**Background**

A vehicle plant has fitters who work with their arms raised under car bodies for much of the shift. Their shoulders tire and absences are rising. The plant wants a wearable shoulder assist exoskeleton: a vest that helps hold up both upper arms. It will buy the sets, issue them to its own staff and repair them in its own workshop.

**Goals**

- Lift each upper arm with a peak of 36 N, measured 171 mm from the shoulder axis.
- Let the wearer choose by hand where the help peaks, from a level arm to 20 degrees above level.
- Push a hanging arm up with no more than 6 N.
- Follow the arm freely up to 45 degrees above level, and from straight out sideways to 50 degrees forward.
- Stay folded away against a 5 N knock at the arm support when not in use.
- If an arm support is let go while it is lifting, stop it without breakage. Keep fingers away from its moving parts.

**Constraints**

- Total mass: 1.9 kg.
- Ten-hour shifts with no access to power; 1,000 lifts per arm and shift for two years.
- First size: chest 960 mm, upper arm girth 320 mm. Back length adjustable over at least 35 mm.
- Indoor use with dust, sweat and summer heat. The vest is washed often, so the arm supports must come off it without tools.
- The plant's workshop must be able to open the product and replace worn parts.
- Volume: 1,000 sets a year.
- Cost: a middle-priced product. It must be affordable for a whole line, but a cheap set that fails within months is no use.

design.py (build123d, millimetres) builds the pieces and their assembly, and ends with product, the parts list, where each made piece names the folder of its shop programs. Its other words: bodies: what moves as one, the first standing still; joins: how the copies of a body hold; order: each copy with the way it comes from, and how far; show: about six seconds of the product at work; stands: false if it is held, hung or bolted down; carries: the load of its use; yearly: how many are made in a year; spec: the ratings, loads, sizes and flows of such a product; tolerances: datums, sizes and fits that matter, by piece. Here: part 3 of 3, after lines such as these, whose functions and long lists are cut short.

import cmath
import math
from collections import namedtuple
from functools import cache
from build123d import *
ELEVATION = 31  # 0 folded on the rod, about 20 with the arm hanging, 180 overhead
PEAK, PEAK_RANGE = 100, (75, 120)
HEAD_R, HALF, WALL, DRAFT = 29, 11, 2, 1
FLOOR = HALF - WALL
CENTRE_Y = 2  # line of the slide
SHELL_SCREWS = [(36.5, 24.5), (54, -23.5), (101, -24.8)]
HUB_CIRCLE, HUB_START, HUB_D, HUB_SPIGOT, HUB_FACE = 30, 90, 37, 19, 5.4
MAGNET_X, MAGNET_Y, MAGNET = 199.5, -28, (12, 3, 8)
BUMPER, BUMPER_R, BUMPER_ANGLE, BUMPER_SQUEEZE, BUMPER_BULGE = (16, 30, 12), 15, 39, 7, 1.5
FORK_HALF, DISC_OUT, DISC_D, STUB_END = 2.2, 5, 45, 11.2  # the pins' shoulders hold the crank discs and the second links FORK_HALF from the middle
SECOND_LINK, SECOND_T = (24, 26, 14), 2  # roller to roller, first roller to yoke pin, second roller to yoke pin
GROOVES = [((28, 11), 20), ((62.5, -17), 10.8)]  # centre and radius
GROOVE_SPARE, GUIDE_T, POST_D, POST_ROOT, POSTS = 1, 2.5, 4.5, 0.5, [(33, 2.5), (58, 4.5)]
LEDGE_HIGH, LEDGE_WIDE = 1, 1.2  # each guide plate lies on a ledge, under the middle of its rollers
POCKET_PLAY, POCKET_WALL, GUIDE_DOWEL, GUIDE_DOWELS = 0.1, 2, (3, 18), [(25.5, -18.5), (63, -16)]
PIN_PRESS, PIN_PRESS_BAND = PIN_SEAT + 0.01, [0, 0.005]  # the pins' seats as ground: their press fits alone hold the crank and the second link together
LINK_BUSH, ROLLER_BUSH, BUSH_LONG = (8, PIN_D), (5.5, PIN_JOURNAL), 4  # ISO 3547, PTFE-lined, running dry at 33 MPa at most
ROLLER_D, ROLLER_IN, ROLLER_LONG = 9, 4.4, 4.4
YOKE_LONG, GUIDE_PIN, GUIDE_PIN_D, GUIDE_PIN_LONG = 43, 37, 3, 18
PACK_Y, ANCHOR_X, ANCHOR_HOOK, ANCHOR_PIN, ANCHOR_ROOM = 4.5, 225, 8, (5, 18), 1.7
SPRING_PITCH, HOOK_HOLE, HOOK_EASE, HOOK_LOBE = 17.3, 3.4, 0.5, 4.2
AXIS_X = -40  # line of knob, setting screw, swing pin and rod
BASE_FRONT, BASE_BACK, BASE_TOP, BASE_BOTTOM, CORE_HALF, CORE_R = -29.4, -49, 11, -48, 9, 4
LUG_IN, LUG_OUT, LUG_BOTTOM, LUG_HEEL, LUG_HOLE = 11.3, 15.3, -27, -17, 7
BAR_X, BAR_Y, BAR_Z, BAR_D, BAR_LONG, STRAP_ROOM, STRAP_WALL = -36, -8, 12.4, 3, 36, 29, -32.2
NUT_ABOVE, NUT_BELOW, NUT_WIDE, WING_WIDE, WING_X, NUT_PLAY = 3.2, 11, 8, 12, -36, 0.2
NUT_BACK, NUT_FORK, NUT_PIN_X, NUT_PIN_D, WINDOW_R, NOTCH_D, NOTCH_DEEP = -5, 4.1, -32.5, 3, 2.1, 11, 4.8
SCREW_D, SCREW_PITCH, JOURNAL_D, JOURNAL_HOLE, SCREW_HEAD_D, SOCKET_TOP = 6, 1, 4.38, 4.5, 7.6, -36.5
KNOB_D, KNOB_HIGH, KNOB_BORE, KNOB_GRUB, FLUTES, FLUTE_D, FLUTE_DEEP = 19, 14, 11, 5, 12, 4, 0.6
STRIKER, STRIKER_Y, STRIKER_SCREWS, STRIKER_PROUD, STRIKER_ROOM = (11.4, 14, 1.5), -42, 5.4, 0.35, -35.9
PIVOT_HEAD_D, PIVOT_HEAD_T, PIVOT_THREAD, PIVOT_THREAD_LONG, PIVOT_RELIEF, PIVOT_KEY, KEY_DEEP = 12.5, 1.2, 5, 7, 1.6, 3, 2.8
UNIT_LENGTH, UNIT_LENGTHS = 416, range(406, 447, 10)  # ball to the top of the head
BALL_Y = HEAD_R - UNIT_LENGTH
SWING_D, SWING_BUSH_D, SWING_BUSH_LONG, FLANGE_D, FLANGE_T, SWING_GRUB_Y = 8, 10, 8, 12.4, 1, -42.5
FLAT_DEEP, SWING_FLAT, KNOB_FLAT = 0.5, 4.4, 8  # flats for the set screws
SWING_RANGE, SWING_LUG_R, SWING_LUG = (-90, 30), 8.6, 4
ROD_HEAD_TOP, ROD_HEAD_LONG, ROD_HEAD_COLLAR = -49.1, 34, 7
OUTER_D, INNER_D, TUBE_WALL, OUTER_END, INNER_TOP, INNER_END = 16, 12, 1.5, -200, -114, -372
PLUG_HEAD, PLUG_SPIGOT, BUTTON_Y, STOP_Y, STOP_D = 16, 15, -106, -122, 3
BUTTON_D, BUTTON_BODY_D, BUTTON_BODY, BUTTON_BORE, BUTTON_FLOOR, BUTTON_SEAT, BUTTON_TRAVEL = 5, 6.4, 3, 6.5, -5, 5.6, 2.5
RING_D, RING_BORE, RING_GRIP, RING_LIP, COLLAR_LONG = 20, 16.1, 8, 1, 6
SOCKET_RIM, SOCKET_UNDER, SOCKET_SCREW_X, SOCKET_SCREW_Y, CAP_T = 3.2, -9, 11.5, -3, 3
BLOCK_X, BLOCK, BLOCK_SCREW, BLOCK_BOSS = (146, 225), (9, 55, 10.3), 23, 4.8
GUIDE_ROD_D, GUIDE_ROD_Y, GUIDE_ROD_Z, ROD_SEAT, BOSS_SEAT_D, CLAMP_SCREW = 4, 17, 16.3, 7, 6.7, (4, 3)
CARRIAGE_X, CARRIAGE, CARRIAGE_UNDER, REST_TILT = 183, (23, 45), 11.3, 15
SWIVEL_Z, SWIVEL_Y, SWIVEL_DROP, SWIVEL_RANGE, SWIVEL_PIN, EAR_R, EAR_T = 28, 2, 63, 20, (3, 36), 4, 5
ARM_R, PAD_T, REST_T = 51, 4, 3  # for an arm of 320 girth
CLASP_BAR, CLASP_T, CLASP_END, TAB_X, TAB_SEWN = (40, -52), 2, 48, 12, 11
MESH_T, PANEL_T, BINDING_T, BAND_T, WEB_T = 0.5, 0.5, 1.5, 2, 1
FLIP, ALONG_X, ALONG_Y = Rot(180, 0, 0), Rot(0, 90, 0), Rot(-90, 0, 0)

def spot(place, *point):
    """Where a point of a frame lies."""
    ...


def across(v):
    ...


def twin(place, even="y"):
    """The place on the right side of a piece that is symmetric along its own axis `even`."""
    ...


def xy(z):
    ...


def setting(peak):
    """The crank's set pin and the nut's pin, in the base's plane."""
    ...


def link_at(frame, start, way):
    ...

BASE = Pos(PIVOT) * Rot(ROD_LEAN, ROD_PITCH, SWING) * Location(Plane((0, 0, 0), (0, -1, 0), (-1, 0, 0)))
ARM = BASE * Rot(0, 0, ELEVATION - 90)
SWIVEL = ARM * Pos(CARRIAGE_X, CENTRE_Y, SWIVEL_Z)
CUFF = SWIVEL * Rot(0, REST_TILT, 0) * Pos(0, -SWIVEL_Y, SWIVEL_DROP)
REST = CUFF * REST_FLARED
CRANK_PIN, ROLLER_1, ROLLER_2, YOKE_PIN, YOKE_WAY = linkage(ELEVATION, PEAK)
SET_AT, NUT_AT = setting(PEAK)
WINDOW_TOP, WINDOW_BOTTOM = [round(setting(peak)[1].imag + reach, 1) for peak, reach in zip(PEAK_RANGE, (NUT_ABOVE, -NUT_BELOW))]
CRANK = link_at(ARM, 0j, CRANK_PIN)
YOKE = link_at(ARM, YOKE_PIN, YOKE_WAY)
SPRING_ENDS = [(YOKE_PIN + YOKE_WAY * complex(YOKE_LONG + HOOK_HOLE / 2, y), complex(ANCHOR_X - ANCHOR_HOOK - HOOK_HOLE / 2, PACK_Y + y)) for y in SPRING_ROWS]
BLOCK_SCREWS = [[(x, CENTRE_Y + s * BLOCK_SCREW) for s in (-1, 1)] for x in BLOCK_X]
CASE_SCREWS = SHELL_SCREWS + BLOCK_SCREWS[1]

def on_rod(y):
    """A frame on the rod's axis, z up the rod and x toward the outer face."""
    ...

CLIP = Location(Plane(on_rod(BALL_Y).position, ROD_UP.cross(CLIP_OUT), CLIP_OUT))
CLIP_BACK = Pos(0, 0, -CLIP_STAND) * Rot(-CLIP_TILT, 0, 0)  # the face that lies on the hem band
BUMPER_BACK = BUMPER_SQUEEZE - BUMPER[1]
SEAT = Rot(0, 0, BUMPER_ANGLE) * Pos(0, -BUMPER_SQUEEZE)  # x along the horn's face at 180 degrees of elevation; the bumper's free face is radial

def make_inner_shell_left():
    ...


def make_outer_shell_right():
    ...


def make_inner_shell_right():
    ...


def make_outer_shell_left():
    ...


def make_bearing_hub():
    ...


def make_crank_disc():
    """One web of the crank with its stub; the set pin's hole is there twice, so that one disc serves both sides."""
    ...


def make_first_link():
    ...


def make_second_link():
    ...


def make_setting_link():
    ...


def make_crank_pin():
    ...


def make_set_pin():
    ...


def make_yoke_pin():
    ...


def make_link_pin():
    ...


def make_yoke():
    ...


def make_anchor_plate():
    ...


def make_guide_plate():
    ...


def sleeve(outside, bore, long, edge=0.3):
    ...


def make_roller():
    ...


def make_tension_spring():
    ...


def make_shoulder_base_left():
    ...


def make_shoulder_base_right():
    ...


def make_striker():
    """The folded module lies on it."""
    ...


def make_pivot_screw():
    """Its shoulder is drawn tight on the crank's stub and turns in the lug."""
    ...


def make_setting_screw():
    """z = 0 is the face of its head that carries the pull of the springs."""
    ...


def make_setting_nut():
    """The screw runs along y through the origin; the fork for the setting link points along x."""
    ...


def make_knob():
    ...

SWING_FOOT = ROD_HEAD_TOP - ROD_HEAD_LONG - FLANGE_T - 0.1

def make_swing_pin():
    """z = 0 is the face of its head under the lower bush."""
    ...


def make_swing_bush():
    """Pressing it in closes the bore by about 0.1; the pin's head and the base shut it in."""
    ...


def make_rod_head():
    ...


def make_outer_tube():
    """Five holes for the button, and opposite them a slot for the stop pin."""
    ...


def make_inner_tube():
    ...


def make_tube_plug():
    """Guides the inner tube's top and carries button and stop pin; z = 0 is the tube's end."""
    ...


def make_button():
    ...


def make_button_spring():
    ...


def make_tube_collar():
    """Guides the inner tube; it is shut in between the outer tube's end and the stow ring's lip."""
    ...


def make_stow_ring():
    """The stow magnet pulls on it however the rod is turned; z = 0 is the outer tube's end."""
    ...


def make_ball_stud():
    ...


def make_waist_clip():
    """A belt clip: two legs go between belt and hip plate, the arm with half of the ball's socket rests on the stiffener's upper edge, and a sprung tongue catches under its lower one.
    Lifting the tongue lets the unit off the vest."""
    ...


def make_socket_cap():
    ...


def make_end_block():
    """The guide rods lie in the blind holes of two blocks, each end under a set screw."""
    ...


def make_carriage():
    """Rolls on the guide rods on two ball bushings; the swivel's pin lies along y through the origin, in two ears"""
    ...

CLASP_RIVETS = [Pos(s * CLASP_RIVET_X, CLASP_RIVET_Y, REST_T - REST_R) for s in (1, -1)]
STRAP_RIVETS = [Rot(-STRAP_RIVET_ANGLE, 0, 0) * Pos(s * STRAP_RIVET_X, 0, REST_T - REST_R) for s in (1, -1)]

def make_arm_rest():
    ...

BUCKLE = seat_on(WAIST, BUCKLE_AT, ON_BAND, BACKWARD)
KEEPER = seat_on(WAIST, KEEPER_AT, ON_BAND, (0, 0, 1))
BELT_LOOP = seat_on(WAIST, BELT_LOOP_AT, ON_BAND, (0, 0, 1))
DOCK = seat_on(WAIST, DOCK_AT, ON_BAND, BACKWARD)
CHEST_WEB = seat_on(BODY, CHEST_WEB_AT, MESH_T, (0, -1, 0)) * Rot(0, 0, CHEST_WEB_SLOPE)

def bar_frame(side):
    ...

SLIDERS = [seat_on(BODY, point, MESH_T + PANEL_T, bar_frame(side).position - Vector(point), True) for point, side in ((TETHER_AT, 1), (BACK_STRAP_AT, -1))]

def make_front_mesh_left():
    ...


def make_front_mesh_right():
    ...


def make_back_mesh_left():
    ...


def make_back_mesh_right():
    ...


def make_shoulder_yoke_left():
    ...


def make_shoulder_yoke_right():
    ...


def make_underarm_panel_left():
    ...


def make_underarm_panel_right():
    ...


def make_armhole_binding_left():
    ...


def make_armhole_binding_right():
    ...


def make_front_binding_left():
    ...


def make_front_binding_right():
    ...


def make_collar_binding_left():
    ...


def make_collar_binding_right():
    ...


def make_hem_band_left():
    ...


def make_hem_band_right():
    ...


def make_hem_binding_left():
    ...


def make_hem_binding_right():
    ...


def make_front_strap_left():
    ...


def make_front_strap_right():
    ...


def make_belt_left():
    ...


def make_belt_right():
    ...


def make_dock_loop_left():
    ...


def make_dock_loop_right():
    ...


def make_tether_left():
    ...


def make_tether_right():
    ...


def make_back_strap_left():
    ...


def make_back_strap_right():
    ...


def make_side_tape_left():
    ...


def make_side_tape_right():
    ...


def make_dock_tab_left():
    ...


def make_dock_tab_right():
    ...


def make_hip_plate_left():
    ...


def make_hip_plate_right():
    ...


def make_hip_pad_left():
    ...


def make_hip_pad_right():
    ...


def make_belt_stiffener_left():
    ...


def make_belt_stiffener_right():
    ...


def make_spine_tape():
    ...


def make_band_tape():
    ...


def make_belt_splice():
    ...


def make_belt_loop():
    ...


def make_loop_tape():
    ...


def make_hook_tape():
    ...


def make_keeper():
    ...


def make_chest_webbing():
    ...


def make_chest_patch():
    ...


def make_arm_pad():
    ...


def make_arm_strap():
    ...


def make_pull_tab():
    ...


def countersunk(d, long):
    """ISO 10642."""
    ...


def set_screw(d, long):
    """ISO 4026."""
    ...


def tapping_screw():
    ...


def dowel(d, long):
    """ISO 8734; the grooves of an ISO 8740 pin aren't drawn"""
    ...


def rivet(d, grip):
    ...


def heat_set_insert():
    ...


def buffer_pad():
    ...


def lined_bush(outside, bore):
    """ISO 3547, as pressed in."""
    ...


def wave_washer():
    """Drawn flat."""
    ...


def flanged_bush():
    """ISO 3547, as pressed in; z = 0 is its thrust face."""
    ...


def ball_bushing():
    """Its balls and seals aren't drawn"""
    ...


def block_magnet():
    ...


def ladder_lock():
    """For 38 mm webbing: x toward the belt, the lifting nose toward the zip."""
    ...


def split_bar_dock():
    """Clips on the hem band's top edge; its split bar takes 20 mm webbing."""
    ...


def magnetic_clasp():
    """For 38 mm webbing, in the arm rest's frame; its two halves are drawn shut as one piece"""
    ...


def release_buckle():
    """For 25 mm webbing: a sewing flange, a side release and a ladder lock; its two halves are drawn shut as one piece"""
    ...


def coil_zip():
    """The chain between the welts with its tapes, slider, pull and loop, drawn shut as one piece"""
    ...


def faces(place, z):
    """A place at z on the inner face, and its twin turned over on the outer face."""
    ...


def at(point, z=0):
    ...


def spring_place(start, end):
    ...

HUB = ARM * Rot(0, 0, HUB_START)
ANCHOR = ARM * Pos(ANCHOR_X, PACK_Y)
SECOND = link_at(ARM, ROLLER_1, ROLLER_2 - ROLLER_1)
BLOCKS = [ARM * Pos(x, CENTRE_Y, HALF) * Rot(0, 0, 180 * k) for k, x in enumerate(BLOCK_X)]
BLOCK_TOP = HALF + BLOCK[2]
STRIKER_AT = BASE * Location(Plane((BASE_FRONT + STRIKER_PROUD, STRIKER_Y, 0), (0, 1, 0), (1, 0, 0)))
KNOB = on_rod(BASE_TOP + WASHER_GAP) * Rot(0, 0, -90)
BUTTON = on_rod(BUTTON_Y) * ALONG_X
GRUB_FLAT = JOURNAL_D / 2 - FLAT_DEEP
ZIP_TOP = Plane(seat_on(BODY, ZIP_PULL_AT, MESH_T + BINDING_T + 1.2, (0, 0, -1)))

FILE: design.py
ZIP_SLIDER = Location(Plane((ZIP_TOP.origin.X, 0, ZIP_TOP.origin.Z), ZIP_TOP.x_dir + across(ZIP_TOP.x_dir), (ZIP_TOP.x_dir.Z, 0, -ZIP_TOP.x_dir.X)))

PLACES = {
    "Bearing hub": faces(HUB, 0),
    "Pivot bush": faces(ARM, HUB_FACE),
    "Hub screw": [face * Rot(0, 0, 120 * k) * Pos(HUB_CIRCLE / 2, 0) for face in faces(HUB, HALF) for k in range(3)],
    "Shell screw": [ARM * Pos(x, y, HALF) for x, y in SHELL_SCREWS],
    "Short block screw": [ARM * Pos(x, y, BLOCK_TOP) for x, y in BLOCK_SCREWS[0]],
    "Long block screw": [ARM * Pos(x, y, BLOCK_TOP) for x, y in BLOCK_SCREWS[1]],
    "Insert": [ARM * Pos(x, y) for x, y in CASE_SCREWS] + [ARM * Pos(x, y, HALF + BLOCK_BOSS) for x, y in BLOCK_SCREWS[0]],
    "Guide plate": [ARM * Pos(0, 0, s * (FLOOR - LEDGE_HIGH - GUIDE_T / 2)) for s in (1, -1)],
    "Guide dowel": [ARM * Pos(x, y, -GUIDE_DOWEL[1] / 2) for x, y in GUIDE_DOWELS],
    "Stow magnet": [ARM * Pos(MAGNET_X, MAGNET_Y)],
    "Bumper": [ARM * SEAT * Pos(BUMPER_R, BUMPER_BACK, -HALF - BUMPER[2] / 2)],
    "Anchor plate": [ANCHOR],
    "Anchor pin": [ANCHOR * Pos(0, 0, -ANCHOR_PIN[1] / 2)],
    "Link pin": [at(ROLLER_1), at(ROLLER_2)],
    "Tension spring": [spring_place(*ends) for ends in SPRING_ENDS],
    "Yoke": [YOKE],
    "Yoke pin": [at(YOKE_PIN)],
    "Guide pin": [YOKE * Pos(GUIDE_PIN, SPRING_PITCH / 2, -GUIDE_PIN_LONG / 2)],
    "Second link": [SECOND * Pos(0, 0, s * (FORK_HALF + SECOND_T / 2)) for s in (1, -1)],
    "Roller": [place for p in (ROLLER_1, ROLLER_2) for place in faces(at(p), ROLLER_IN)],
    "Roller bush": [place for p in (ROLLER_1, ROLLER_2) for place in faces(at(p), ROLLER_IN + (ROLLER_LONG - BUSH_LONG) / 2)],
    "First link": [link_at(ARM, CRANK_PIN, ROLLER_1 - CRANK_PIN)],
    "Link bush": [at(p, -BUSH_LONG / 2) for p in (CRANK_PIN, ROLLER_1, YOKE_PIN)],
    "Crank disc": faces(CRANK, 0),
    "Crank pin": [at(CRANK_PIN)],
    "Set pin": [BASE * Pos(*xy(SET_AT))],
    "Setting link": [link_at(BASE, SET_AT, NUT_AT - SET_AT)],
    "Setting nut": [BASE * Pos(AXIS_X, NUT_AT.imag)],
    "Nut pin": [BASE * Pos(*xy(NUT_AT), -NUT_WIDE / 2)],
    "Pivot screw": faces(BASE, LUG_OUT + 0.1),
    "Strap bar": [bar_frame(s) * Pos(0, 0, -BAR_LONG / 2) for s in (1, -1)],
    "Striker": [STRIKER_AT],
    "Striker screw": [STRIKER_AT * Pos(s * STRIKER_SCREWS / 2, 0) for s in (1, -1)],
    "Setting screw": [on_rod(SOCKET_TOP) * Rot(0, 0, -90)],
    "Wave washer": [on_rod(BASE_TOP)],
    "Knob": [KNOB],
    "Knob set screw": [KNOB * Pos(GRUB_FLAT + 6, 0, KNOB_GRUB) * ALONG_X],
    "Swing pin": [on_rod(SWING_FOOT) * Rot(0, 0, 90)],
    "Swing set screw": [on_rod(SWING_GRUB_Y) * Rot(0, 0, 90) * Pos((SWING_D - 0.02) / 2 - FLAT_DEEP + 5, 0) * ALONG_X],
    "Swing bush": [on_rod(ROD_HEAD_TOP), on_rod(ROD_HEAD_TOP - ROD_HEAD_LONG) * FLIP],
    "Rod head": [on_rod(ROD_HEAD_TOP) * Rot(0, 0, 90 + sum(SWING_RANGE) / 2)],
    "Outer tube": [on_rod(OUTER_END)],
    "Tube collar": [on_rod(OUTER_END - COLLAR_LONG)],
    "Stow ring": [on_rod(OUTER_END)],
    "Inner tube": [on_rod(INNER_END)],
    "Tube plug": [on_rod(INNER_TOP)],
    "Stop pin": [on_rod(STOP_Y) * ALONG_X * Pos(0, 0, 0.2 - OUTER_D / 2)],
    "Button": [BUTTON * Pos(0, 0, BUTTON_SEAT)],
    "Button spring": [BUTTON * Pos(0, 0, BUTTON_FLOOR)],
    "Ball stud": [on_rod(BALL_Y)],
    "Waist clip": [CLIP],
    "Socket cap": [CLIP],
    "Cap screw": [CLIP * Pos(s * SOCKET_SCREW_X, SOCKET_SCREW_Y, CAP_T) for s in (1, -1)],
    "End block": BLOCKS,
    "Guide rod": [ARM * Pos(BLOCK_X[0] + BLOCK[0] / 2 - ROD_SEAT, CENTRE_Y + s * GUIDE_ROD_Y, GUIDE_ROD_Z) * ALONG_X for s in (1, -1)],
    "Clamp screw": [block * Pos(0, s * GUIDE_ROD_Y, GUIDE_ROD_Z + GUIDE_ROD_D / 2 + CLAMP_SCREW[1] - HALF) for block in BLOCKS for s in (1, -1)],
    "Carriage": [SWIVEL],
    "Ball bushing": [SWIVEL * Pos(-CARRIAGE[0] / 2, s * GUIDE_ROD_Y, GUIDE_ROD_Z - SWIVEL_Z) * ALONG_X for s in (1, -1)],
    "Swivel pin": [SWIVEL * ALONG_Y * Pos(0, 0, -SWIVEL_PIN[1] / 2)],
    "Arm rest": [CUFF],
    "Strap rivet": [REST * place for place in STRAP_RIVETS],
    "Clasp rivet": [REST * place for place in CLASP_RIVETS],
    "Arm pad": [REST], "Arm strap": [REST], "Loop tape": [REST], "Hook tape": [REST], "Strap clasp": [REST], "Pull tab": [REST * Pos(TAB_X, 0)],
    "Ladder buckle": [BUCKLE], "Keeper": [KEEPER], "Belt loop": [BELT_LOOP], "Strap dock": [DOCK], "Strap slider": SLIDERS,
}
EVEN = {**dict.fromkeys(("Guide plate", "Second link", "Yoke", "Bumper", "Setting nut"), "z"),
        **dict.fromkeys(("Waist clip", "Socket cap", "Arm rest", "Carriage", "Arm pad", "Arm strap", "Loop tape", "Hook tape", "Strap clasp", "Pull tab", "Strap dock"), "x")}


def both(name):
    """The places of a piece on the left, then on the right."""
    return PLACES[name] + [twin(place, EVEN.get(name, "y")) for place in PLACES[name]]


if __name__ == "__main__":
    bearing_hub = make_bearing_hub()
    guide_plate = make_guide_plate()
    anchor_plate = make_anchor_plate()
    tension_spring = make_tension_spring()
    yoke = make_yoke()
    second_link = make_second_link()
    roller = make_roller()
    first_link = make_first_link()
    link_pin = make_link_pin()
    crank_pin = make_crank_pin()
    set_pin = make_set_pin()
    yoke_pin = make_yoke_pin()
    crank_disc = make_crank_disc()
    setting_link = make_setting_link()
    setting_nut = make_setting_nut()
    pivot_screw = make_pivot_screw()
    striker = make_striker()
    setting_screw = make_setting_screw()
    knob = make_knob()
    swing_pin = make_swing_pin()
    swing_bush = make_swing_bush()
    rod_head = make_rod_head()
    outer_tube = make_outer_tube()
    tube_collar = make_tube_collar()
    stow_ring = make_stow_ring()
    inner_tube = make_inner_tube()
    tube_plug = make_tube_plug()
    button = make_button()
    button_spring = make_button_spring()
    ball_stud = make_ball_stud()
    waist_clip = make_waist_clip()
    socket_cap = make_socket_cap()
    end_block = make_end_block()
    carriage = make_carriage()
    arm_rest = make_arm_rest()
    arm_pad = make_arm_pad()
    arm_strap = make_arm_strap()
    pull_tab = make_pull_tab()
    keeper = make_keeper()
    belt_loop = make_belt_loop()
    loop_tape = make_loop_tape()
    hook_tape = make_hook_tape()
    pivot_bush = flanged_bush()
    linear_bushing = ball_bushing()
    guide_dowel = dowel(*GUIDE_DOWEL)
    hub_screw = countersunk(2.5, 5)
    shell_screw = countersunk(2.5, 16)
    short_block_screw = countersunk(2.5, 10)
    long_block_screw = countersunk(2.5, 25)
    insert_part = heat_set_insert()
    stow_magnet = block_magnet()
    link_bush = lined_bush(*LINK_BUSH)
    roller_bush = lined_bush(*ROLLER_BUSH)
    anchor_pin = dowel(*ANCHOR_PIN)
    guide_pin = dowel(GUIDE_PIN_D, GUIDE_PIN_LONG)
    nut_pin = dowel(NUT_PIN_D, NUT_WIDE)
    swivel_pin = dowel(*SWIVEL_PIN)
    strap_bar = dowel(BAR_D, BAR_LONG)
    striker_screw = countersunk(2, 5)
    bumper = buffer_pad()
    knob_set_screw = set_screw(3, 6)
    swing_set_screw = set_screw(4, 5)
    stop_pin = dowel(STOP_D, 12)
    cap_screw = tapping_screw()
    guide_rod = sleeve(GUIDE_ROD_D, 0, BLOCK_X[1] - BLOCK_X[0] - BLOCK[0] + 2 * ROD_SEAT)
    wave_washer_part = wave_washer()
    strap_rivet = rivet(3, REST_T + WEB_T)
    clasp_rivet = rivet(3, REST_T + CLASP_T)
    clamp_screw = set_screw(*CLAMP_SCREW)
    strap_slider = release_buckle()
    strap_clasp = magnetic_clasp()
    ladder_buckle = ladder_lock()
    strap_dock = split_bar_dock()
    assembly = Compound(children=[
        ARM * make_inner_shell_left(),  # Inner shell left-1
        twin(ARM, "z") * make_inner_shell_right(),  # Inner shell right-1
        ARM * make_outer_shell_left(),  # Outer shell left-1
        twin(ARM, "z") * make_outer_shell_right(),  # Outer shell right-1
        *[place * bearing_hub for place in both("Bearing hub")],  # Bearing hub
        *[place * guide_plate for place in both("Guide plate")],  # Guide plate
        *[place * anchor_plate for place in both("Anchor plate")],  # Anchor plate
        *[place * tension_spring for place in both("Tension spring")],  # Tension spring
        *[place * yoke for place in both("Yoke")],  # Yoke
        *[place * second_link for place in both("Second link")],  # Second link
        *[place * roller for place in both("Roller")],  # Roller
        *[place * roller_bush for place in both("Roller bush")],  # Roller bush
        *[place * first_link for place in both("First link")],  # First link
        *[place * link_bush for place in both("Link bush")],  # Link bush
        *[place * crank_disc for place in both("Crank disc")],  # Crank disc
        *[place * setting_link for place in both("Setting link")],  # Setting link
        *[place * setting_nut for place in both("Setting nut")],  # Setting nut
        BASE * make_shoulder_base_left(),  # Shoulder base left-1
        twin(BASE, "z") * make_shoulder_base_right(),  # Shoulder base right-1
        *[place * pivot_screw for place in both("Pivot screw")],  # Pivot screw
        *[place * striker for place in both("Striker")],  # Striker
        *[place * setting_screw for place in both("Setting screw")],  # Setting screw
        *[place * knob for place in both("Knob")],  # Knob
        *[place * swing_pin for place in both("Swing pin")],  # Swing pin
        *[place * swing_bush for place in both("Swing bush")],  # Swing bush
        *[place * rod_head for place in both("Rod head")],  # Rod head
        *[place * outer_tube for place in both("Outer tube")],  # Outer tube
        *[place * tube_collar for place in both("Tube collar")],  # Tube collar
        *[place * stow_ring for place in both("Stow ring")],  # Stow ring
        *[place * inner_tube for place in both("Inner tube")],  # Inner tube
        *[place * tube_plug for place in both("Tube plug")],  # Tube plug
        *[place * button for place in both("Button")],  # Button
        *[place * button_spring for place in both("Button spring")],  # Button spring
        *[place * ball_stud for place in both("Ball stud")],  # Ball stud
        *[place * waist_clip for place in both("Waist clip")],  # Waist clip
        *[place * socket_cap for place in both("Socket cap")],  # Socket cap
        *[place * end_block for place in both("End block")],  # End block
        *[place * carriage for place in both("Carriage")],  # Carriage
        *[place * arm_rest for place in both("Arm rest")],  # Arm rest
        *[place * arm_pad for place in both("Arm pad")],  # Arm pad
        *[place * arm_strap for place in both("Arm strap")],  # Arm strap
        *[place * pull_tab for place in both("Pull tab")],  # Pull tab
        *[place * keeper for place in both("Keeper")],  # Keeper
        *[place * belt_loop for place in both("Belt loop")],  # Belt loop
        *[place * loop_tape for place in both("Loop tape")],  # Loop tape
        *[place * hook_tape for place in both("Hook tape")],  # Hook tape
        *[place * pivot_bush for place in both("Pivot bush")],  # Pivot bush
        *[place * linear_bushing for place in both("Ball bushing")],  # Ball bushing
        *[place * guide_dowel for place in both("Guide dowel")],  # Guide dowel
        *[place * hub_screw for place in both("Hub screw")],  # Hub screw
        *[place * shell_screw for place in both("Shell screw")],  # Shell screw
        *[place * short_block_screw for place in both("Short block screw")],  # Short block screw
        *[place * long_block_screw for place in both("Long block screw")],  # Long block screw
        *[place * insert_part for place in both("Insert")],  # Insert
        *[place * stow_magnet for place in both("Stow magnet")],  # Stow magnet
        *[place * link_pin for place in both("Link pin")],  # Link pin
        *[place * anchor_pin for place in both("Anchor pin")],  # Anchor pin
        *[place * yoke_pin for place in both("Yoke pin")],  # Yoke pin
        *[place * guide_pin for place in both("Guide pin")],  # Guide pin
        *[place * crank_pin for place in both("Crank pin")],  # Crank pin
        *[place * set_pin for place in both("Set pin")],  # Set pin
        *[place * nut_pin for place in both("Nut pin")],  # Nut pin
        *[place * strap_bar for place in both("Strap bar")],  # Strap bar
        *[place * striker_screw for place in both("Striker screw")],  # Striker screw
        *[place * bumper for place in both("Bumper")],  # Bumper
        *[place * knob_set_screw for place in both("Knob set screw")],  # Knob set screw
        *[place * swing_set_screw for place in both("Swing set screw")],  # Swing set screw
        *[place * stop_pin for place in both("Stop pin")],  # Stop pin
        *[place * cap_screw for place in both("Cap screw")],  # Cap screw
        *[place * guide_rod for place in both("Guide rod")],  # Guide rod
        *[place * wave_washer_part for place in both("Wave washer")],  # Wave washer
        *[place * swivel_pin for place in both("Swivel pin")],  # Swivel pin
        *[place * strap_rivet for place in both("Strap rivet")],  # Strap rivet
        *[place * clasp_rivet for place in both("Clasp rivet")],  # Clasp rivet
        *[place * clamp_screw for place in both("Clamp screw")],  # Clamp screw
        *[place * strap_slider for place in both("Strap slider")],  # Strap slider
        *[place * strap_clasp for place in both("Strap clasp")],  # Strap clasp
        *[place * ladder_buckle for place in both("Ladder buckle")],  # Ladder buckle
        *[place * strap_dock for place in both("Strap dock")],  # Strap dock
        Location() * make_front_mesh_left(),  # Front mesh left-1
        Location() * make_front_mesh_right(),  # Front mesh right-1
        Location() * make_back_mesh_left(),  # Back mesh left-1
        Location() * make_back_mesh_right(),  # Back mesh right-1
        Location() * make_shoulder_yoke_left(),  # Shoulder yoke left-1
        Location() * make_shoulder_yoke_right(),  # Shoulder yoke right-1
        Location() * make_underarm_panel_left(),  # Underarm panel left-1
        Location() * make_underarm_panel_right(),  # Underarm panel right-1
        Location() * make_armhole_binding_left(),  # Armhole binding left-1
        Location() * make_armhole_binding_right(),  # Armhole binding right-1
        Location() * make_front_binding_left(),  # Front binding left-1
        Location() * make_front_binding_right(),  # Front binding right-1
        Location() * make_collar_binding_left(),  # Collar binding left-1
        Location() * make_collar_binding_right(),  # Collar binding right-1
        Location() * make_hem_band_left(),  # Hem band left-1
        Location() * make_hem_band_right(),  # Hem band right-1
        Location() * make_hem_binding_left(),  # Hem binding left-1
        Location() * make_hem_binding_right(),  # Hem binding right-1
        Location() * make_front_strap_left(),  # Front strap left-1
        Location() * make_front_strap_right(),  # Front strap right-1
        Location() * make_belt_left(),  # Belt left-1
        Location() * make_belt_right(),  # Belt right-1

        Location() * make_dock_loop_left(),  # Dock loop left-1
        Location() * make_dock_loop_right(),  # Dock loop right-1
        Location() * make_tether_left(),  # Tether left-1
        Location() * make_tether_right(),  # Tether right-1
        Location() * make_back_strap_left(),  # Back strap left-1
        Location() * make_back_strap_right(),  # Back strap right-1
        Location() * make_side_tape_left(),  # Side tape left-1
        Location() * make_side_tape_right(),  # Side tape right-1
        Location() * make_dock_tab_left(),  # Dock tab left-1
        Location() * make_dock_tab_right(),  # Dock tab right-1
        Location() * make_hip_plate_left(),  # Hip plate left-1
        Location() * make_hip_plate_right(),  # Hip plate right-1
        Location() * make_hip_pad_left(),  # Hip pad left-1
        Location() * make_hip_pad_right(),  # Hip pad right-1
        Location() * make_belt_stiffener_left(),  # Belt stiffener left-1
        Location() * make_belt_stiffener_right(),  # Belt stiffener right-1
        Location() * make_spine_tape(),  # Spine tape-1
        Location() * make_band_tape(),  # Band tape-1
        Location() * make_belt_splice(),  # Belt splice-1
        CHEST_WEB * make_chest_webbing(),  # Chest webbing-1
        twin(CHEST_WEB) * make_chest_patch(),  # Chest patch-1
        Location() * coil_zip(),  # Zip-1
    ])


# ================================================================ product
SIDES = ("left", "right")
BALL_CONE, OUTWARD = 25, 5  # the rod leans outward when its straps are let out
VEST = ("Front mesh", "Back mesh", "Shoulder yoke", "Underarm panel", "Armhole binding", "Front binding", "Collar binding", "Hem band", "Hem binding", "Front strap", "Belt", "Dock loop", "Side tape", "Dock tab")
ALUMINIUM, NYLON, ACETAL, MILD, ALLOY, WEAR, STAINLESS = "aluminium 6061-T6", "PA6-GF30", "acetal (POM)", "mild steel S235", "alloy steel 42CrMo4", "wear steel 450 HB", "stainless steel 303"
STRONG_ALUMINIUM = "aluminium 7075-T6"
ANODISED, MATT, CLOTH = "#1c1d1f anodised aluminium", "#232426 plastic", "#161618 plastic"
MADE = {
    **{f"{shell} shell {side}": (NYLON, MATT) for shell in ("Inner", "Outer") for side in SIDES},
    **{f"{name} {side}": ("fabric", CLOTH) for name in VEST for side in SIDES},
    **{f"{name} {side}": made for name, made in (("Shoulder base", (STRONG_ALUMINIUM, ANODISED)), ("Hip plate", ("PP", MATT)), ("Belt stiffener", ("PP", MATT)), ("Hip pad", ("foam", CLOTH))) for side in SIDES},
    **dict.fromkeys(("Keeper", "Chest webbing", "Chest patch", "Arm strap", "Belt loop", "Loop tape", "Hook tape", "Spine tape", "Band tape", "Belt splice"), ("fabric", CLOTH)),
    **dict.fromkeys(("Carriage", "Knob", "Rod head", "End block", "First link", "Outer tube", "Inner tube"), (ALUMINIUM, ANODISED)),
    **dict.fromkeys(("Guide plate", "Anchor plate", "Yoke", "Second link", "Setting link"), (WEAR, "blackened steel")),
    "Crank disc": (ALLOY, "blackened steel"), "Swing pin": (ALLOY, "blackened steel"), "Pivot screw": (ALLOY, "nickel"), "Stow ring": (MILD, "blackened steel"),
    **dict.fromkeys(("Roller", "Link pin", "Crank pin", "Set pin", "Yoke pin"), ("bearing steel 100Cr6", "steel")),
    **dict.fromkeys(("Setting screw", "Button", "Ball stud"), (STAINLESS, "stainless steel")),
    "Setting nut": ("phosphor bronze", "bronze"),
    **dict.fromkeys(("Swing bush", "Tube collar", "Tube plug", "Socket cap"), (ACETAL, MATT)),
    **dict.fromkeys(("Tension spring", "Button spring"), ("spring steel", "steel")),
    "Bearing hub": (ALUMINIUM, ANODISED), "Striker": (MILD, "blackened steel"), "Waist clip": (NYLON, MATT), "Arm rest": ("PC-ABS", MATT),
    "Arm pad": ("foam", CLOTH), "Pull tab": ("fabric", "#d8dad6 plastic"),
}
STANDARD = {
    "Hub screw": "ISO10642 M2.5x5", "Shell screw": "ISO10642 M2.5x16", "Short block screw": "ISO10642 M2.5x10",
    "Long block screw": "ISO10642 M2.5x25", "Striker screw": "ISO10642 M2x5", "Insert": "INSERT M2.5x4", "Wave washer": "DIN137 M5",
    "Knob set screw": "ISO4026 M3x6", "Swing set screw": "ISO4026 M4x5", "Clamp screw": "ISO4026 M4x3", "Cap screw": "TAPPING 2.9x9.5", "Strap rivet": "RIVET 3x4", "Clasp rivet": "RIVET 3x5",
}
DOWELS = {"Anchor pin": ANCHOR_PIN, "Guide pin": (GUIDE_PIN_D, GUIDE_PIN_LONG), "Nut pin": (NUT_PIN_D, NUT_WIDE), "Swivel pin": SWIVEL_PIN, "Strap bar": (BAR_D, BAR_LONG), "Guide dowel": GUIDE_DOWEL}
UNITS = {
    **{name: (f"hardened dowel pin ISO 8734 {d} m6 x {long}", "hardened steel", "steel", round(0.00785 * math.pi * d**2 / 4 * long, 1)) for name, (d, long) in DOWELS.items()},
    "Stop pin": ("grooved pin ISO 8740 3 x 12", "steel", "steel", 0.7),
    "Link bush": ("PTFE-lined wrapped bush ISO 3547 6 x 8 x 4", "steel", "steel", 0.6),
    "Roller bush": ("PTFE-lined wrapped bush ISO 3547 4 x 5.5 x 4", "steel", "steel", 0.3),
    "Pivot bush": ("PTFE-lined flanged bush ISO 3547 8 x 10 x 5.5", "steel", "steel", 1.8),
    "Ball bushing": ("long linear ball bushing LM4LUU 4 x 8 x 23", "hardened steel", "steel", 4.8),
    "Bumper": ("polyurethane buffer block 30 x 16 x 12, 95 Shore A", "TPU", "black rubber", 6.9),
    **{f"{name} {side}": ("woven polyester webbing 25 mm, non-stretch, cut to length: breaks at 3 kN, 1% longer at 300 N", "fabric", CLOTH, grams)
       for name, grams in (("Tether", 2.5), ("Back strap", 5.5)) for side in SIDES},
    "Stow magnet": ("neodymium block magnet 12 x 8 x 3, 20 N on thick plate", "neodymium", "nickel", 2.2),
    "Guide rod": ("ground linear shaft 4 x 84", "hardened shaft steel", "steel", 8.3),
    "Strap clasp": ("magnetic strap clasp for 38 mm webbing", NYLON, MATT, 7),
    "Ladder buckle": ("ladder-lock buckle for 38 mm webbing", ACETAL, MATT, 7),
    "Strap dock": ("split-bar strap dock for 25 mm webbing", ACETAL, MATT, 5),
    "Zip": ("open-end coil zip no. 5, 36 cm, with pull loop", "PA6", CLOTH, 12),
    "Strap slider": ("sew-on side-release buckle with ladder lock for 25 mm webbing", ACETAL, MATT, 4.5),
}


def thread(d, pitch, start, end, male=False):
    return {"male": male, "d": d, "pitch": pitch, "from": list(start), "to": list(end)}


THREADS = {
    "Crank disc": [thread(PIVOT_THREAD, 0.8, (0, 0, STUB_END), (0, 0, FORK_HALF))],
    "Pivot screw": [thread(PIVOT_THREAD, 0.8, (0, 0, STUB_END - LUG_OUT - 0.1 - PIVOT_RELIEF), (0, 0, STUB_END - LUG_OUT - 0.1 - PIVOT_THREAD_LONG), True)],
    "Setting screw": [thread(SCREW_D, SCREW_PITCH, (0, 0, 2), (0, 0, WINDOW_TOP - SOCKET_TOP - 1), True)],
    "Setting nut": [thread(SCREW_D, SCREW_PITCH, (0, -NUT_BELOW, 0), (0, NUT_ABOVE, 0))],
}
pieces = {name: {"folder": name.lower().replace(" ", "_"), "material": material, "finish": finish} for name, (material, finish) in MADE.items()}
pieces |= {name: {"bought": size} for name, size in STANDARD.items()}
pieces |= {name: {"bought": sold_as, "material": material, "finish": finish, "grams": grams} for name, (sold_as, material, finish, grams) in UNITS.items()}
for name in ("Set pin", "Yoke pin"):
    pieces[name]["folder"] = pieces["Crank pin"]["folder"]
for name in ("Hub screw", "Shell screw", "Short block screw", "Long block screw", "Striker screw", "Clamp screw"):
    pieces[name]["finish"] = "stainless steel"
for shell in ("Inner", "Outer"):
    for side in SIDES:
        pieces[f"{shell} shell {side}"]["set"] = True
for name, threads in THREADS.items():
    pieces[name]["threads"] = threads


def one_side(side):
    """Bodies, joins, joints and order of one half of the product."""
    hand, s = SIDES[side], 1 - 2 * side

    def c(name, k=0):
        return f"{name}-{side * len(PLACES[name]) + k + 1}" if name in PLACES else f"{name} {hand}-1"

    def every(*names):
        return [c(name, k) for name in names for k in range(len(PLACES.get(name, [0])))]

    def point(place, *p):
        v = spot(place, *p or (0, 0, 0))
        return [v.X, s * v.Y, v.Z]

    def way(place, *v):
        return [a - b for a, b in zip(point(place, *v), point(place))]

    def body(name):
        return name if name == "frame" else f"{hand} {name}"

    def joint(name, kind, on, moves, place, **more):
        axis = way(place, 0, 0, 1 if kind == "slide" else s)
        return {"name": body(name), "type": kind, "on": body(on), "moves": body(moves), "at": point(place), "axis": axis, **more}

    def loop(first, second, place, **more):
        return {"between": [body(first), body(second)], "at": point(place), "axis": way(place, 0, 0, 1), **more}

    def stop(name, value, *between):
        return {"joint": body(name), "at": value, "between": list(between)}

    def put(copies, place=None, v=(0, 0, 1), travel=30, **more):
        step = {"put": [copies] if isinstance(copies, str) else copies, **more}
        return step | ({"from": way(place, *v), "travel": travel} if place else {})

    def group(name, *steps):
        return {"group": body(name), "steps": list(steps)}

    def built(name):
        return "@" + body(name)

    IN, OUT = (0, 0, 1), (0, 0, -1)
    rod = on_rod(0)
    bodies = {
        "inner rod": every("Inner tube", "Tube plug", "Ball stud", "Stop pin", "Button spring"),
        "button": every("Button"),
        "outer rod": every("Outer tube", "Tube collar", "Stow ring", "Rod head", "Swing bush"),
        "base": every("Shoulder base", "Swing pin", "Swing set screw", "Striker", "Striker screw", "Wave washer", "Strap bar", "Tether", "Back strap"),
        "knob": every("Knob", "Setting screw", "Knob set screw"),
        "nut": every("Setting nut", "Nut pin"),
        "setting link": every("Setting link"),
        "crank": every("Crank disc", "Crank pin", "Set pin", "Pivot screw"),
        "arm": every("Inner shell", "Outer shell", "Bearing hub", "Pivot bush", "Hub screw", "Shell screw", "Short block screw", "Long block screw", "Insert", "Guide plate", "Stow magnet",
                     "Bumper", "End block", "Guide rod", "Clamp screw", "Tension spring", "Anchor pin", "Guide dowel"),
        "first link": [c("First link"), c("Link bush", 0), c("Link bush", 1)],
        "second link": every("Second link", "Yoke pin", "Link pin"),
        "first rollers": every("Roller")[:2] + every("Roller bush")[:2],
        "second rollers": every("Roller")[2:] + every("Roller bush")[2:],
        "yoke": every("Yoke", "Guide pin") + [c("Link bush", 2)],
        "anchor": every("Anchor plate"),
        "carriage": every("Carriage", "Ball bushing", "Swivel pin"),
        "rest": every("Arm rest", "Strap rivet", "Clasp rivet", "Arm pad", "Arm strap", "Loop tape", "Hook tape", "Strap clasp", "Pull tab"),
    }
    pressed = (list(zip(every("Pivot bush"), every("Bearing hub")))
               + [(c("Insert", k), c("Outer shell" if k < len(CASE_SCREWS) else "Inner shell")) for k in range(len(PLACES["Insert"]))]
               + [(pin, link) for pin in every("Link pin", "Yoke pin") for link in every("Second link")]
               + [(pin, disc) for pin in every("Crank pin", "Set pin") for disc in every("Crank disc")]
               + [(c("Link bush", k), c("First link" if k < 2 else "Yoke")) for k in range(3)] + list(zip(every("Roller bush"), every("Roller")))
               + [(c("Guide pin"), c("Yoke")), (c("Nut pin"), c("Setting nut")), (c("Swivel pin"), c("Carriage")), (c("Stop pin"), c("Tube plug")), (c("Tube plug"), c("Inner tube"))]
               + [(bar, c("Shoulder base")) for bar in every("Strap bar")] + [(bush, c("Rod head")) for bush in every("Swing bush")])
    staked = [(c("Inner shell"), c("Guide plate", 0)), (c("Outer shell"), c("Guide plate", 1))]
    glued = [(c(a), c(b)) for a, b in (("Rod head", "Outer tube"), ("Stow ring", "Outer tube"), ("Stow magnet", "Outer shell"), ("Bumper", "Outer shell"), ("Ball stud", "Inner tube"), ("Arm pad", "Arm rest"))]
    glued += staked + [(bushing, c("Carriage")) for bushing in every("Ball bushing")]
    sewn = [(c(a), c(b)) for a, b in (
        ("Back mesh", "Front mesh"), ("Shoulder yoke", "Front mesh"), ("Shoulder yoke", "Back mesh"), ("Underarm panel", "Front mesh"), ("Underarm panel", "Back mesh"),
        ("Side tape", "Front mesh"), ("Side tape", "Back mesh"), ("Armhole binding", "Front mesh"), ("Armhole binding", "Back mesh"), ("Front binding", "Front mesh"), ("Collar binding", "Back mesh"),
        ("Hem band", "Front mesh"), ("Hem band", "Back mesh"), ("Hem binding", "Hem band"), ("Front strap", "Hem band"), ("Keeper", "Hem band"), ("Belt loop", "Hem band"), ("Belt", "Hem band"),
        ("Strap dock", "Hem band"), ("Dock tab", "Hem band"), ("Dock loop", "Strap dock"), ("Dock loop", "Belt"), ("Pull tab", "Strap clasp"), ("Loop tape", "Arm strap"), ("Hook tape", "Arm strap"),
        ("Hip plate", "Hem band"), ("Hip pad", "Hip plate"), ("Belt stiffener", "Belt"))]
    sewn += [(slider, c("Shoulder yoke")) for slider in every("Strap slider")] + [("Zip-1", c(name)) for name in ("Front binding", "Front mesh", "Hem band")]
    sewn += [(f"{lap}-1", c(name)) for lap, name in (("Spine tape", "Back mesh"), ("Band tape", "Hem band"), ("Belt splice", "Belt"))]
    straps = every("Tether", "Back strap")
    sewn += [(c("Belt"), c("Ladder buckle"))]  # in a loop round its bar
    looped = list(zip(straps, every("Strap bar")))
    clamped = [(c("Ladder buckle"), c("Front strap")), *zip(every("Strap slider"), straps)]
    kinds = {"press": pressed, "stake": staked, "clamp": clamped, "glue": glued, "sew": sewn, "tie": looped, "snap": [(c("Waist clip"), c("Belt stiffener"))]}
    joins = [[*pair, kind] for kind, pairs in kinds.items() for pair in pairs]

    elevation = [-ELEVATION, 180 - ELEVATION]
    length = [min(UNIT_LENGTHS) - UNIT_LENGTH, max(UNIT_LENGTHS) - UNIT_LENGTH]
    travel = sorted(setting(peak)[1].imag - NUT_AT.imag for peak in PEAK_RANGE)
    turns = sorted(-360 * s * t / SCREW_PITCH for t in travel)
    slide = [BLOCK_X[0] + (BLOCK[0] + CARRIAGE[0]) / 2 - CARRIAGE_X, BLOCK_X[1] - (BLOCK[0] + CARRIAGE[0]) / 2 - CARRIAGE_X]
    swivel = [-SWIVEL_RANGE - REST_TILT, SWIVEL_RANGE - REST_TILT]
    # "hand" is the wearer's arm, which guides ball, swing, slide and swivel and holds elevation against the springs; the shoulder straps hold the rod's top in, and the magnet the folded module
    # "after" on ball, swing, knob and elevation is no interlock: the module folds on the rod only when it is swung back, behind the ribs, swings forward only over the shoulder,
    # and is held still while the knob is turned
    joints = [
        joint("waist ball", "ball", "frame", "inner rod", on_rod(BALL_Y), range=[-BALL_CONE, BALL_CONE], holds_by="hand", after={body("elevation"): 120}),
        joint("button", "slide", "inner rod", "button", BUTTON, range=[-BUTTON_TRAVEL, 0]),
        joint("length", "slide", "inner rod", "outer rod", on_rod(BUTTON_Y), range=length, after={body("button"): -BUTTON_TRAVEL}, holds_by=[c("Button"), c("Outer tube")]),
        joint("swing", "hinge", "outer rod", "base", on_rod(ROD_HEAD_TOP), range=list(SWING_RANGE), holds_by="hand", after={body("elevation"): 120, body("waist ball.lean"): -OUTWARD * s}),
        joint("knob", "hinge", "base", "knob", KNOB, range=turns, holds_by=[c("Wave washer"), c("Knob")], after={body("elevation"): 0}),
        joint("nut", "slide", "base", "nut", on_rod(NUT_AT.imag)),
        joint("setting link", "hinge", "nut", "setting link", BASE * Pos(*xy(NUT_AT))),
        joint("peak angle", "hinge", "base", "crank", BASE),
        joint("elevation", "hinge", "base", "arm", BASE, range=elevation, holds_by="hand", after={body("swing"): SWING_RANGE[1], body("waist ball.lean"): -OUTWARD * s}),
        joint("first link", "hinge", "crank", "first link", at(CRANK_PIN)),
        joint("second link", "hinge", "first link", "second link", at(ROLLER_1)),
        joint("first rollers", "hinge", "arm", "first rollers", at(complex(*GROOVES[0][0]))),
        joint("second rollers", "hinge", "arm", "second rollers", at(complex(*GROOVES[1][0]))),
        joint("yoke", "hinge", "second link", "yoke", at(YOKE_PIN)),
        joint("anchor", "hinge", "arm", "anchor", ANCHOR, range=[-3, 3]),
        joint("rest", "slide", "arm", "carriage", ARM * Pos(CARRIAGE_X, CENTRE_Y, GUIDE_ROD_Z) * ALONG_X, range=slide, holds_by="hand"),
        joint("swivel", "hinge", "carriage", "rest", SWIVEL * ALONG_Y, range=swivel, holds_by="hand"),
    ]
    loops = [loop("setting link", "crank", BASE * Pos(*xy(SET_AT))), loop("first rollers", "second link", at(ROLLER_1)), loop("second rollers", "second link", at(ROLLER_2)),
             loop("arm", "yoke", YOKE * Pos(GUIDE_PIN, SPRING_PITCH / 2), type="slot", along=way(ARM, 1, 0, 0))]
    couples = [{"follows": body("nut"), "drive": body("knob"), "ratio": -s * SCREW_PITCH / 360, "between": [c("Setting nut"), c("Setting screw")]}]
    stops = [stop("elevation", elevation[0], c("Inner shell"), c("Striker")), stop("elevation", elevation[1], c("Outer shell"), c("Shoulder base")),
             *[stop("swing", end, c("Shoulder base"), c("Rod head")) for end in SWING_RANGE], *[stop("length", end, c("Stop pin"), c("Outer tube")) for end in length],
             *[stop("nut", end, c("Setting nut"), c("Shoulder base")) for end in travel], *[stop("rest", end, c("Carriage"), c("End block", k)) for k, end in enumerate(slide)],
             *[stop("swivel", end, c("Arm rest"), c("Carriage")) for end in swivel]]
    springs = [{"copy": c("Tension spring", k), "from": [body("yoke"), point(at(start))], "to": [body("anchor"), point(at(end))]} for k, (start, end) in enumerate(SPRING_ENDS)]
    springs += [{"copy": c("Button spring"), "from": [body("inner rod"), point(BUTTON, 0, 0, BUTTON_FLOOR)], "to": [body("button"), point(BUTTON, 0, 0, BUTTON_SEAT - BUTTON_BODY)]}]

    def half(name, k, inward, outward, inserts):
        return group(name, put(c(name.capitalize())), put(inserts, ARM, IN, 10), put(c("Guide plate", k), ARM, inward, 15), put(c("Bearing hub", k), ARM, inward, 20),
                     put(c("Pivot bush", k), ARM, inward, 15), put(every("Hub screw")[3 * k:3 * k + 3], ARM, outward, 10))

    def roller(k):
        return built(f"roller {k + 1}")

    # The springs are hooked on slack, outside the case. With the crank at its dead centre, where it stays put, a jig draws the anchor plate 5.5 mm, 120 N, onto its pin, and the case is shut;
    # the base is pinned on there too, and folding the module down tensions the springs. For service the nut's pin is drifted out in the same place. The steps are given in the pose as drawn
    unit = [
        half("outer shell", 1, IN, OUT, every("Insert")[:-2]),
        half("inner shell", 0, OUT, IN, every("Insert")[-2:]),
        *[group(f"roller {k + 1}", put(c("Roller", k)), put(c("Roller bush", k), ARM, IN, 10)) for k in range(4)],
        group("first link", put(c("First link")), put(every("Link bush")[:2], ARM, IN, 10)),
        group("yoke", put(c("Yoke")), put([c("Link bush", 2), c("Guide pin")], ARM, IN, 20)),
        group("linkage", put(c("Second link", 1)), put(every("Link pin", "Yoke pin"), ARM, IN, 20), put(built("first link"), ARM, IN, 15), put(built("yoke"), ARM, IN, 15),
              put(c("Second link", 0), ARM, IN, 15), put(c("Crank pin"), ARM, IN, 15), put(c("Crank disc", 1), ARM, OUT, 15), put(c("Set pin"), ARM, IN, 15), put(c("Setting link"), ARM, IN, 15),
              put(c("Crank disc", 0), ARM, IN, 15), *[put(spring, ARM, IN, 25) for spring in every("Tension spring")], put(c("Anchor plate"), ARM, IN, 15)),
        group("inner rod", put(c("Inner tube")), put(c("Ball stud"), rod, OUT, 30), put(c("Tube plug"), rod, IN, 30), put(c("Button spring"), BUTTON, IN, 15), put(c("Button"), BUTTON, IN, 15)),
        group("rod head", put(c("Rod head")), put(c("Swing bush", 0), rod, IN, 15), put(c("Swing bush", 1), rod, OUT, 15), put(c("Swing pin"), rod, OUT, 60)),
        group("rod", put(built("inner rod")), put(c("Outer tube"), rod, IN, 110, aside={c("Button"): way(BUTTON, 0, 0, -BUTTON_TRAVEL)}), put(c("Tube collar"), rod, OUT, 220),
              put(c("Stow ring"), rod, OUT, 230), put(c("Stop pin"), BUTTON, OUT, 20), put(built("rod head"), rod, IN, 40)),
        group("base", put(c("Shoulder base")), put(every("Strap bar"), rod, IN, 45), put(c("Striker"), BASE, (1, 0, 0), 50), put(every("Striker screw"), BASE, (1, 0, 0), 20),
              put(c("Setting nut"), BASE, (-1, 0, 0), 25), put(c("Setting screw"), rod, OUT, 80), put(c("Wave washer"), rod, IN, 20), put(c("Knob"), rod, IN, 20),
              put(c("Knob set screw"), KNOB, (1, 0, 0), 12)),
        group("rest", put(c("Arm rest")), put(c("Strap clasp"), REST, OUT, 30), put(c("Pull tab"), REST, (0, 1, 0), 20), put(every("Clasp rivet"), REST, IN, 15),
              *[put(c(name), in_place="threaded") for name in ("Arm strap", "Loop tape", "Hook tape")], put(every("Strap rivet"), PLACES["Strap rivet"][0], IN, 15)),
        group("slide", put(c("Carriage")), put(every("Ball bushing"), ARM, (1, 0, 0), 30), put(every("Guide rod"), ARM, (1, 0, 0), 70), put(c("End block", 0), ARM, (-1, 0, 0), 15), put(c("End block", 1), ARM, (1, 0, 0), 15),
              put(every("Clamp screw"), ARM, IN, 10)),
        group("unit", put(built("outer shell")), put([roller(1)], ARM, IN, 20), put([roller(3)], ARM, IN, 20), put(every("Stow magnet", "Anchor pin", "Guide dowel"), ARM, IN, 20), put(c("Bumper"), ARM, OUT, 12),
              put(built("linkage"), ARM, IN, 25), put([roller(0)], ARM, IN, 15), put([roller(2)], ARM, IN, 15), put(built("inner shell"), ARM, IN, 25), put(every("Shell screw"), ARM, IN, 20),
              put(built("slide"), ARM, IN, 15), put(every("Short block screw", "Long block screw"), ARM, IN, 30), put(built("base"), BASE, (-1, 0, 0), 70),
              put(c("Nut pin"), BASE, (0, 0, -s), 25), put(c("Pivot screw", 0), BASE, IN, 15), put(c("Pivot screw", 1), BASE, OUT, 15), put(built("rod"), rod, OUT, 25),
              put(c("Swing set screw"), BASE, (-1, 0, 0), 12), put(built("rest"), CUFF, IN, 20), put(c("Swivel pin"), SWIVEL, (0, -1, 0), 45), put(c("Arm pad"), REST, (1, 0, 0), 90)),
    ]
    outward = Location(Plane((0, 0, 0), z_dir=(0, -1, 0)))
    vest = [put(c(name), outward, IN, 150)
            for name in ("Back mesh", "Front mesh", "Side tape", "Underarm panel", "Shoulder yoke", "Collar binding", "Front binding", "Armhole binding", "Hem band", "Hem binding", "Dock tab")]
    vest += [put(c("Ladder buckle"), BUCKLE, IN, 20), put(c("Belt loop"), BELT_LOOP, IN, 20), put(c("Front strap"), in_place="threaded"), put(c("Keeper"), KEEPER, IN, 20), put(c("Belt"), in_place="threaded"),
             put(c("Strap dock"), DOCK, IN, 20), put(c("Dock loop"), in_place="threaded"), *[put(c("Strap slider", k), SLIDERS[k], IN, 20) for k in (0, 1)]]
    vest += [put(c(name), CLIP * CLIP_BACK, side_of_band, 30) for name, side_of_band in (("Hip plate", OUT), ("Belt stiffener", IN), ("Hip pad", OUT))]
    fitting = [put(c("Waist clip"), CLIP * CLIP_BACK, (0, 1, 0), 55), put(built("unit"), CLIP, IN, 60), put(c("Socket cap"), CLIP, IN, 20), put(every("Cap screw"), CLIP, IN, 15),
               *[put(strap, in_place="threaded") for strap in straps]]
    # the shoulder straps stop the rod's lean, and carry the assist's reaction into the yoke
    return {"bodies": {body(name): copies for name, copies in bodies.items()}, "joins": joins, "joints": joints, "loops": loops, "couples": couples, "stops": stops, "springs": springs,
            "slings": [[strap, "frame", body("base")] for strap in straps], "bends": [[c("Bumper"), c("Shoulder base")]], "vest": vest, "unit": unit, "fitting": fitting,
            "tools": [{"on": c("Arm rest"), "at": point(REST, 0, -ARM_R - PAD_T, 0), "payload_kg": 3.7}]}


def pose(seconds, **values):
    return {"move": {f"{hand} {name.replace('lean', 'waist ball.lean')}": value for name, pair in values.items() for hand, value in zip(SIDES, pair)}, "seconds": seconds}


LEFT, RIGHT = one_side(0), one_side(1)
FRONTWARD, BACKWARDS = [{"from": [x, 0, 0], "travel": 40} for x in (-1, 1)]
product = {
    "name": "Hyundai wearable shoulder assist exoskeleton",
    "yearly": 1000,
    "pieces": pieces,
    "bodies": {"frame": ["Hem band left-1"], **LEFT["bodies"], **RIGHT["bodies"]},
    "joins": LEFT["joins"] + RIGHT["joins"] + [[f"{name} left-1", f"{name} right-1", "sew"] for name in ("Back mesh", "Shoulder yoke", "Hem band", "Belt")]
    + [["Chest webbing-1", "Front mesh left-1", "sew"], ["Chest patch-1", "Front mesh right-1", "sew"]],
    **{key: LEFT[key] + RIGHT[key] for key in ("joints", "loops", "couples", "stops", "springs", "slings", "bends", "tools")},
    "order": LEFT["vest"] + RIGHT["vest"] + [{"put": ["Zip-1"], **BACKWARDS}, {"put": ["Chest webbing-1", "Chest patch-1", "Spine tape-1", "Band tape-1"], **FRONTWARD}, {"put": ["Belt splice-1"], **BACKWARDS}]
    + LEFT["unit"] + RIGHT["unit"] + LEFT["fitting"] + RIGHT["fitting"],
    "show": [pose(0.2, button=(-BUTTON_TRAVEL, -BUTTON_TRAVEL)), pose(0.8, length=(-10, -10), knob=(-1080, 1080), elevation=(0, 0), lean=(3, -3)), pose(0.2, button=(0, 0)),
             pose(1, elevation=(35, 35), swing=(-15, -15), rest=(20, 20), swivel=(-10, -10)),
             pose(1, elevation=(100, 100), swing=(-45, -45), lean=(1.5, -1.5), rest=(25, 25), swivel=(-13, -13)),
             pose(0.8, elevation=(70, 120), swing=(-40, -25), lean=(1.5, -4), rest=(25, 20), swivel=(-13, -8)),
             pose(0.8, elevation=(120, 70), swing=(-25, -40), lean=(4, -1.5), rest=(20, 25), swivel=(-8, -13)),
             pose(1.4, elevation=(0, 0), swing=(0, 0), lean=(3, -3), rest=(0, 0), swivel=(0, 0))],
    "stands": False,  # it is worn
    "carries": [{"on": [f"Arm rest-{k}"], "newtons": 36} for k in (1, 2)],
    "tolerances": {pin: {"features": [{"at": [PIN_PRESS / 2, 0, s * (FORK_HALF + SECOND_T / 2)], "size": PIN_PRESS_BAND} for s in (1, -1)]} for pin in ("Crank pin", "Set pin", "Yoke pin", "Link pin")},
    "spec": {"grams": 1900},
}
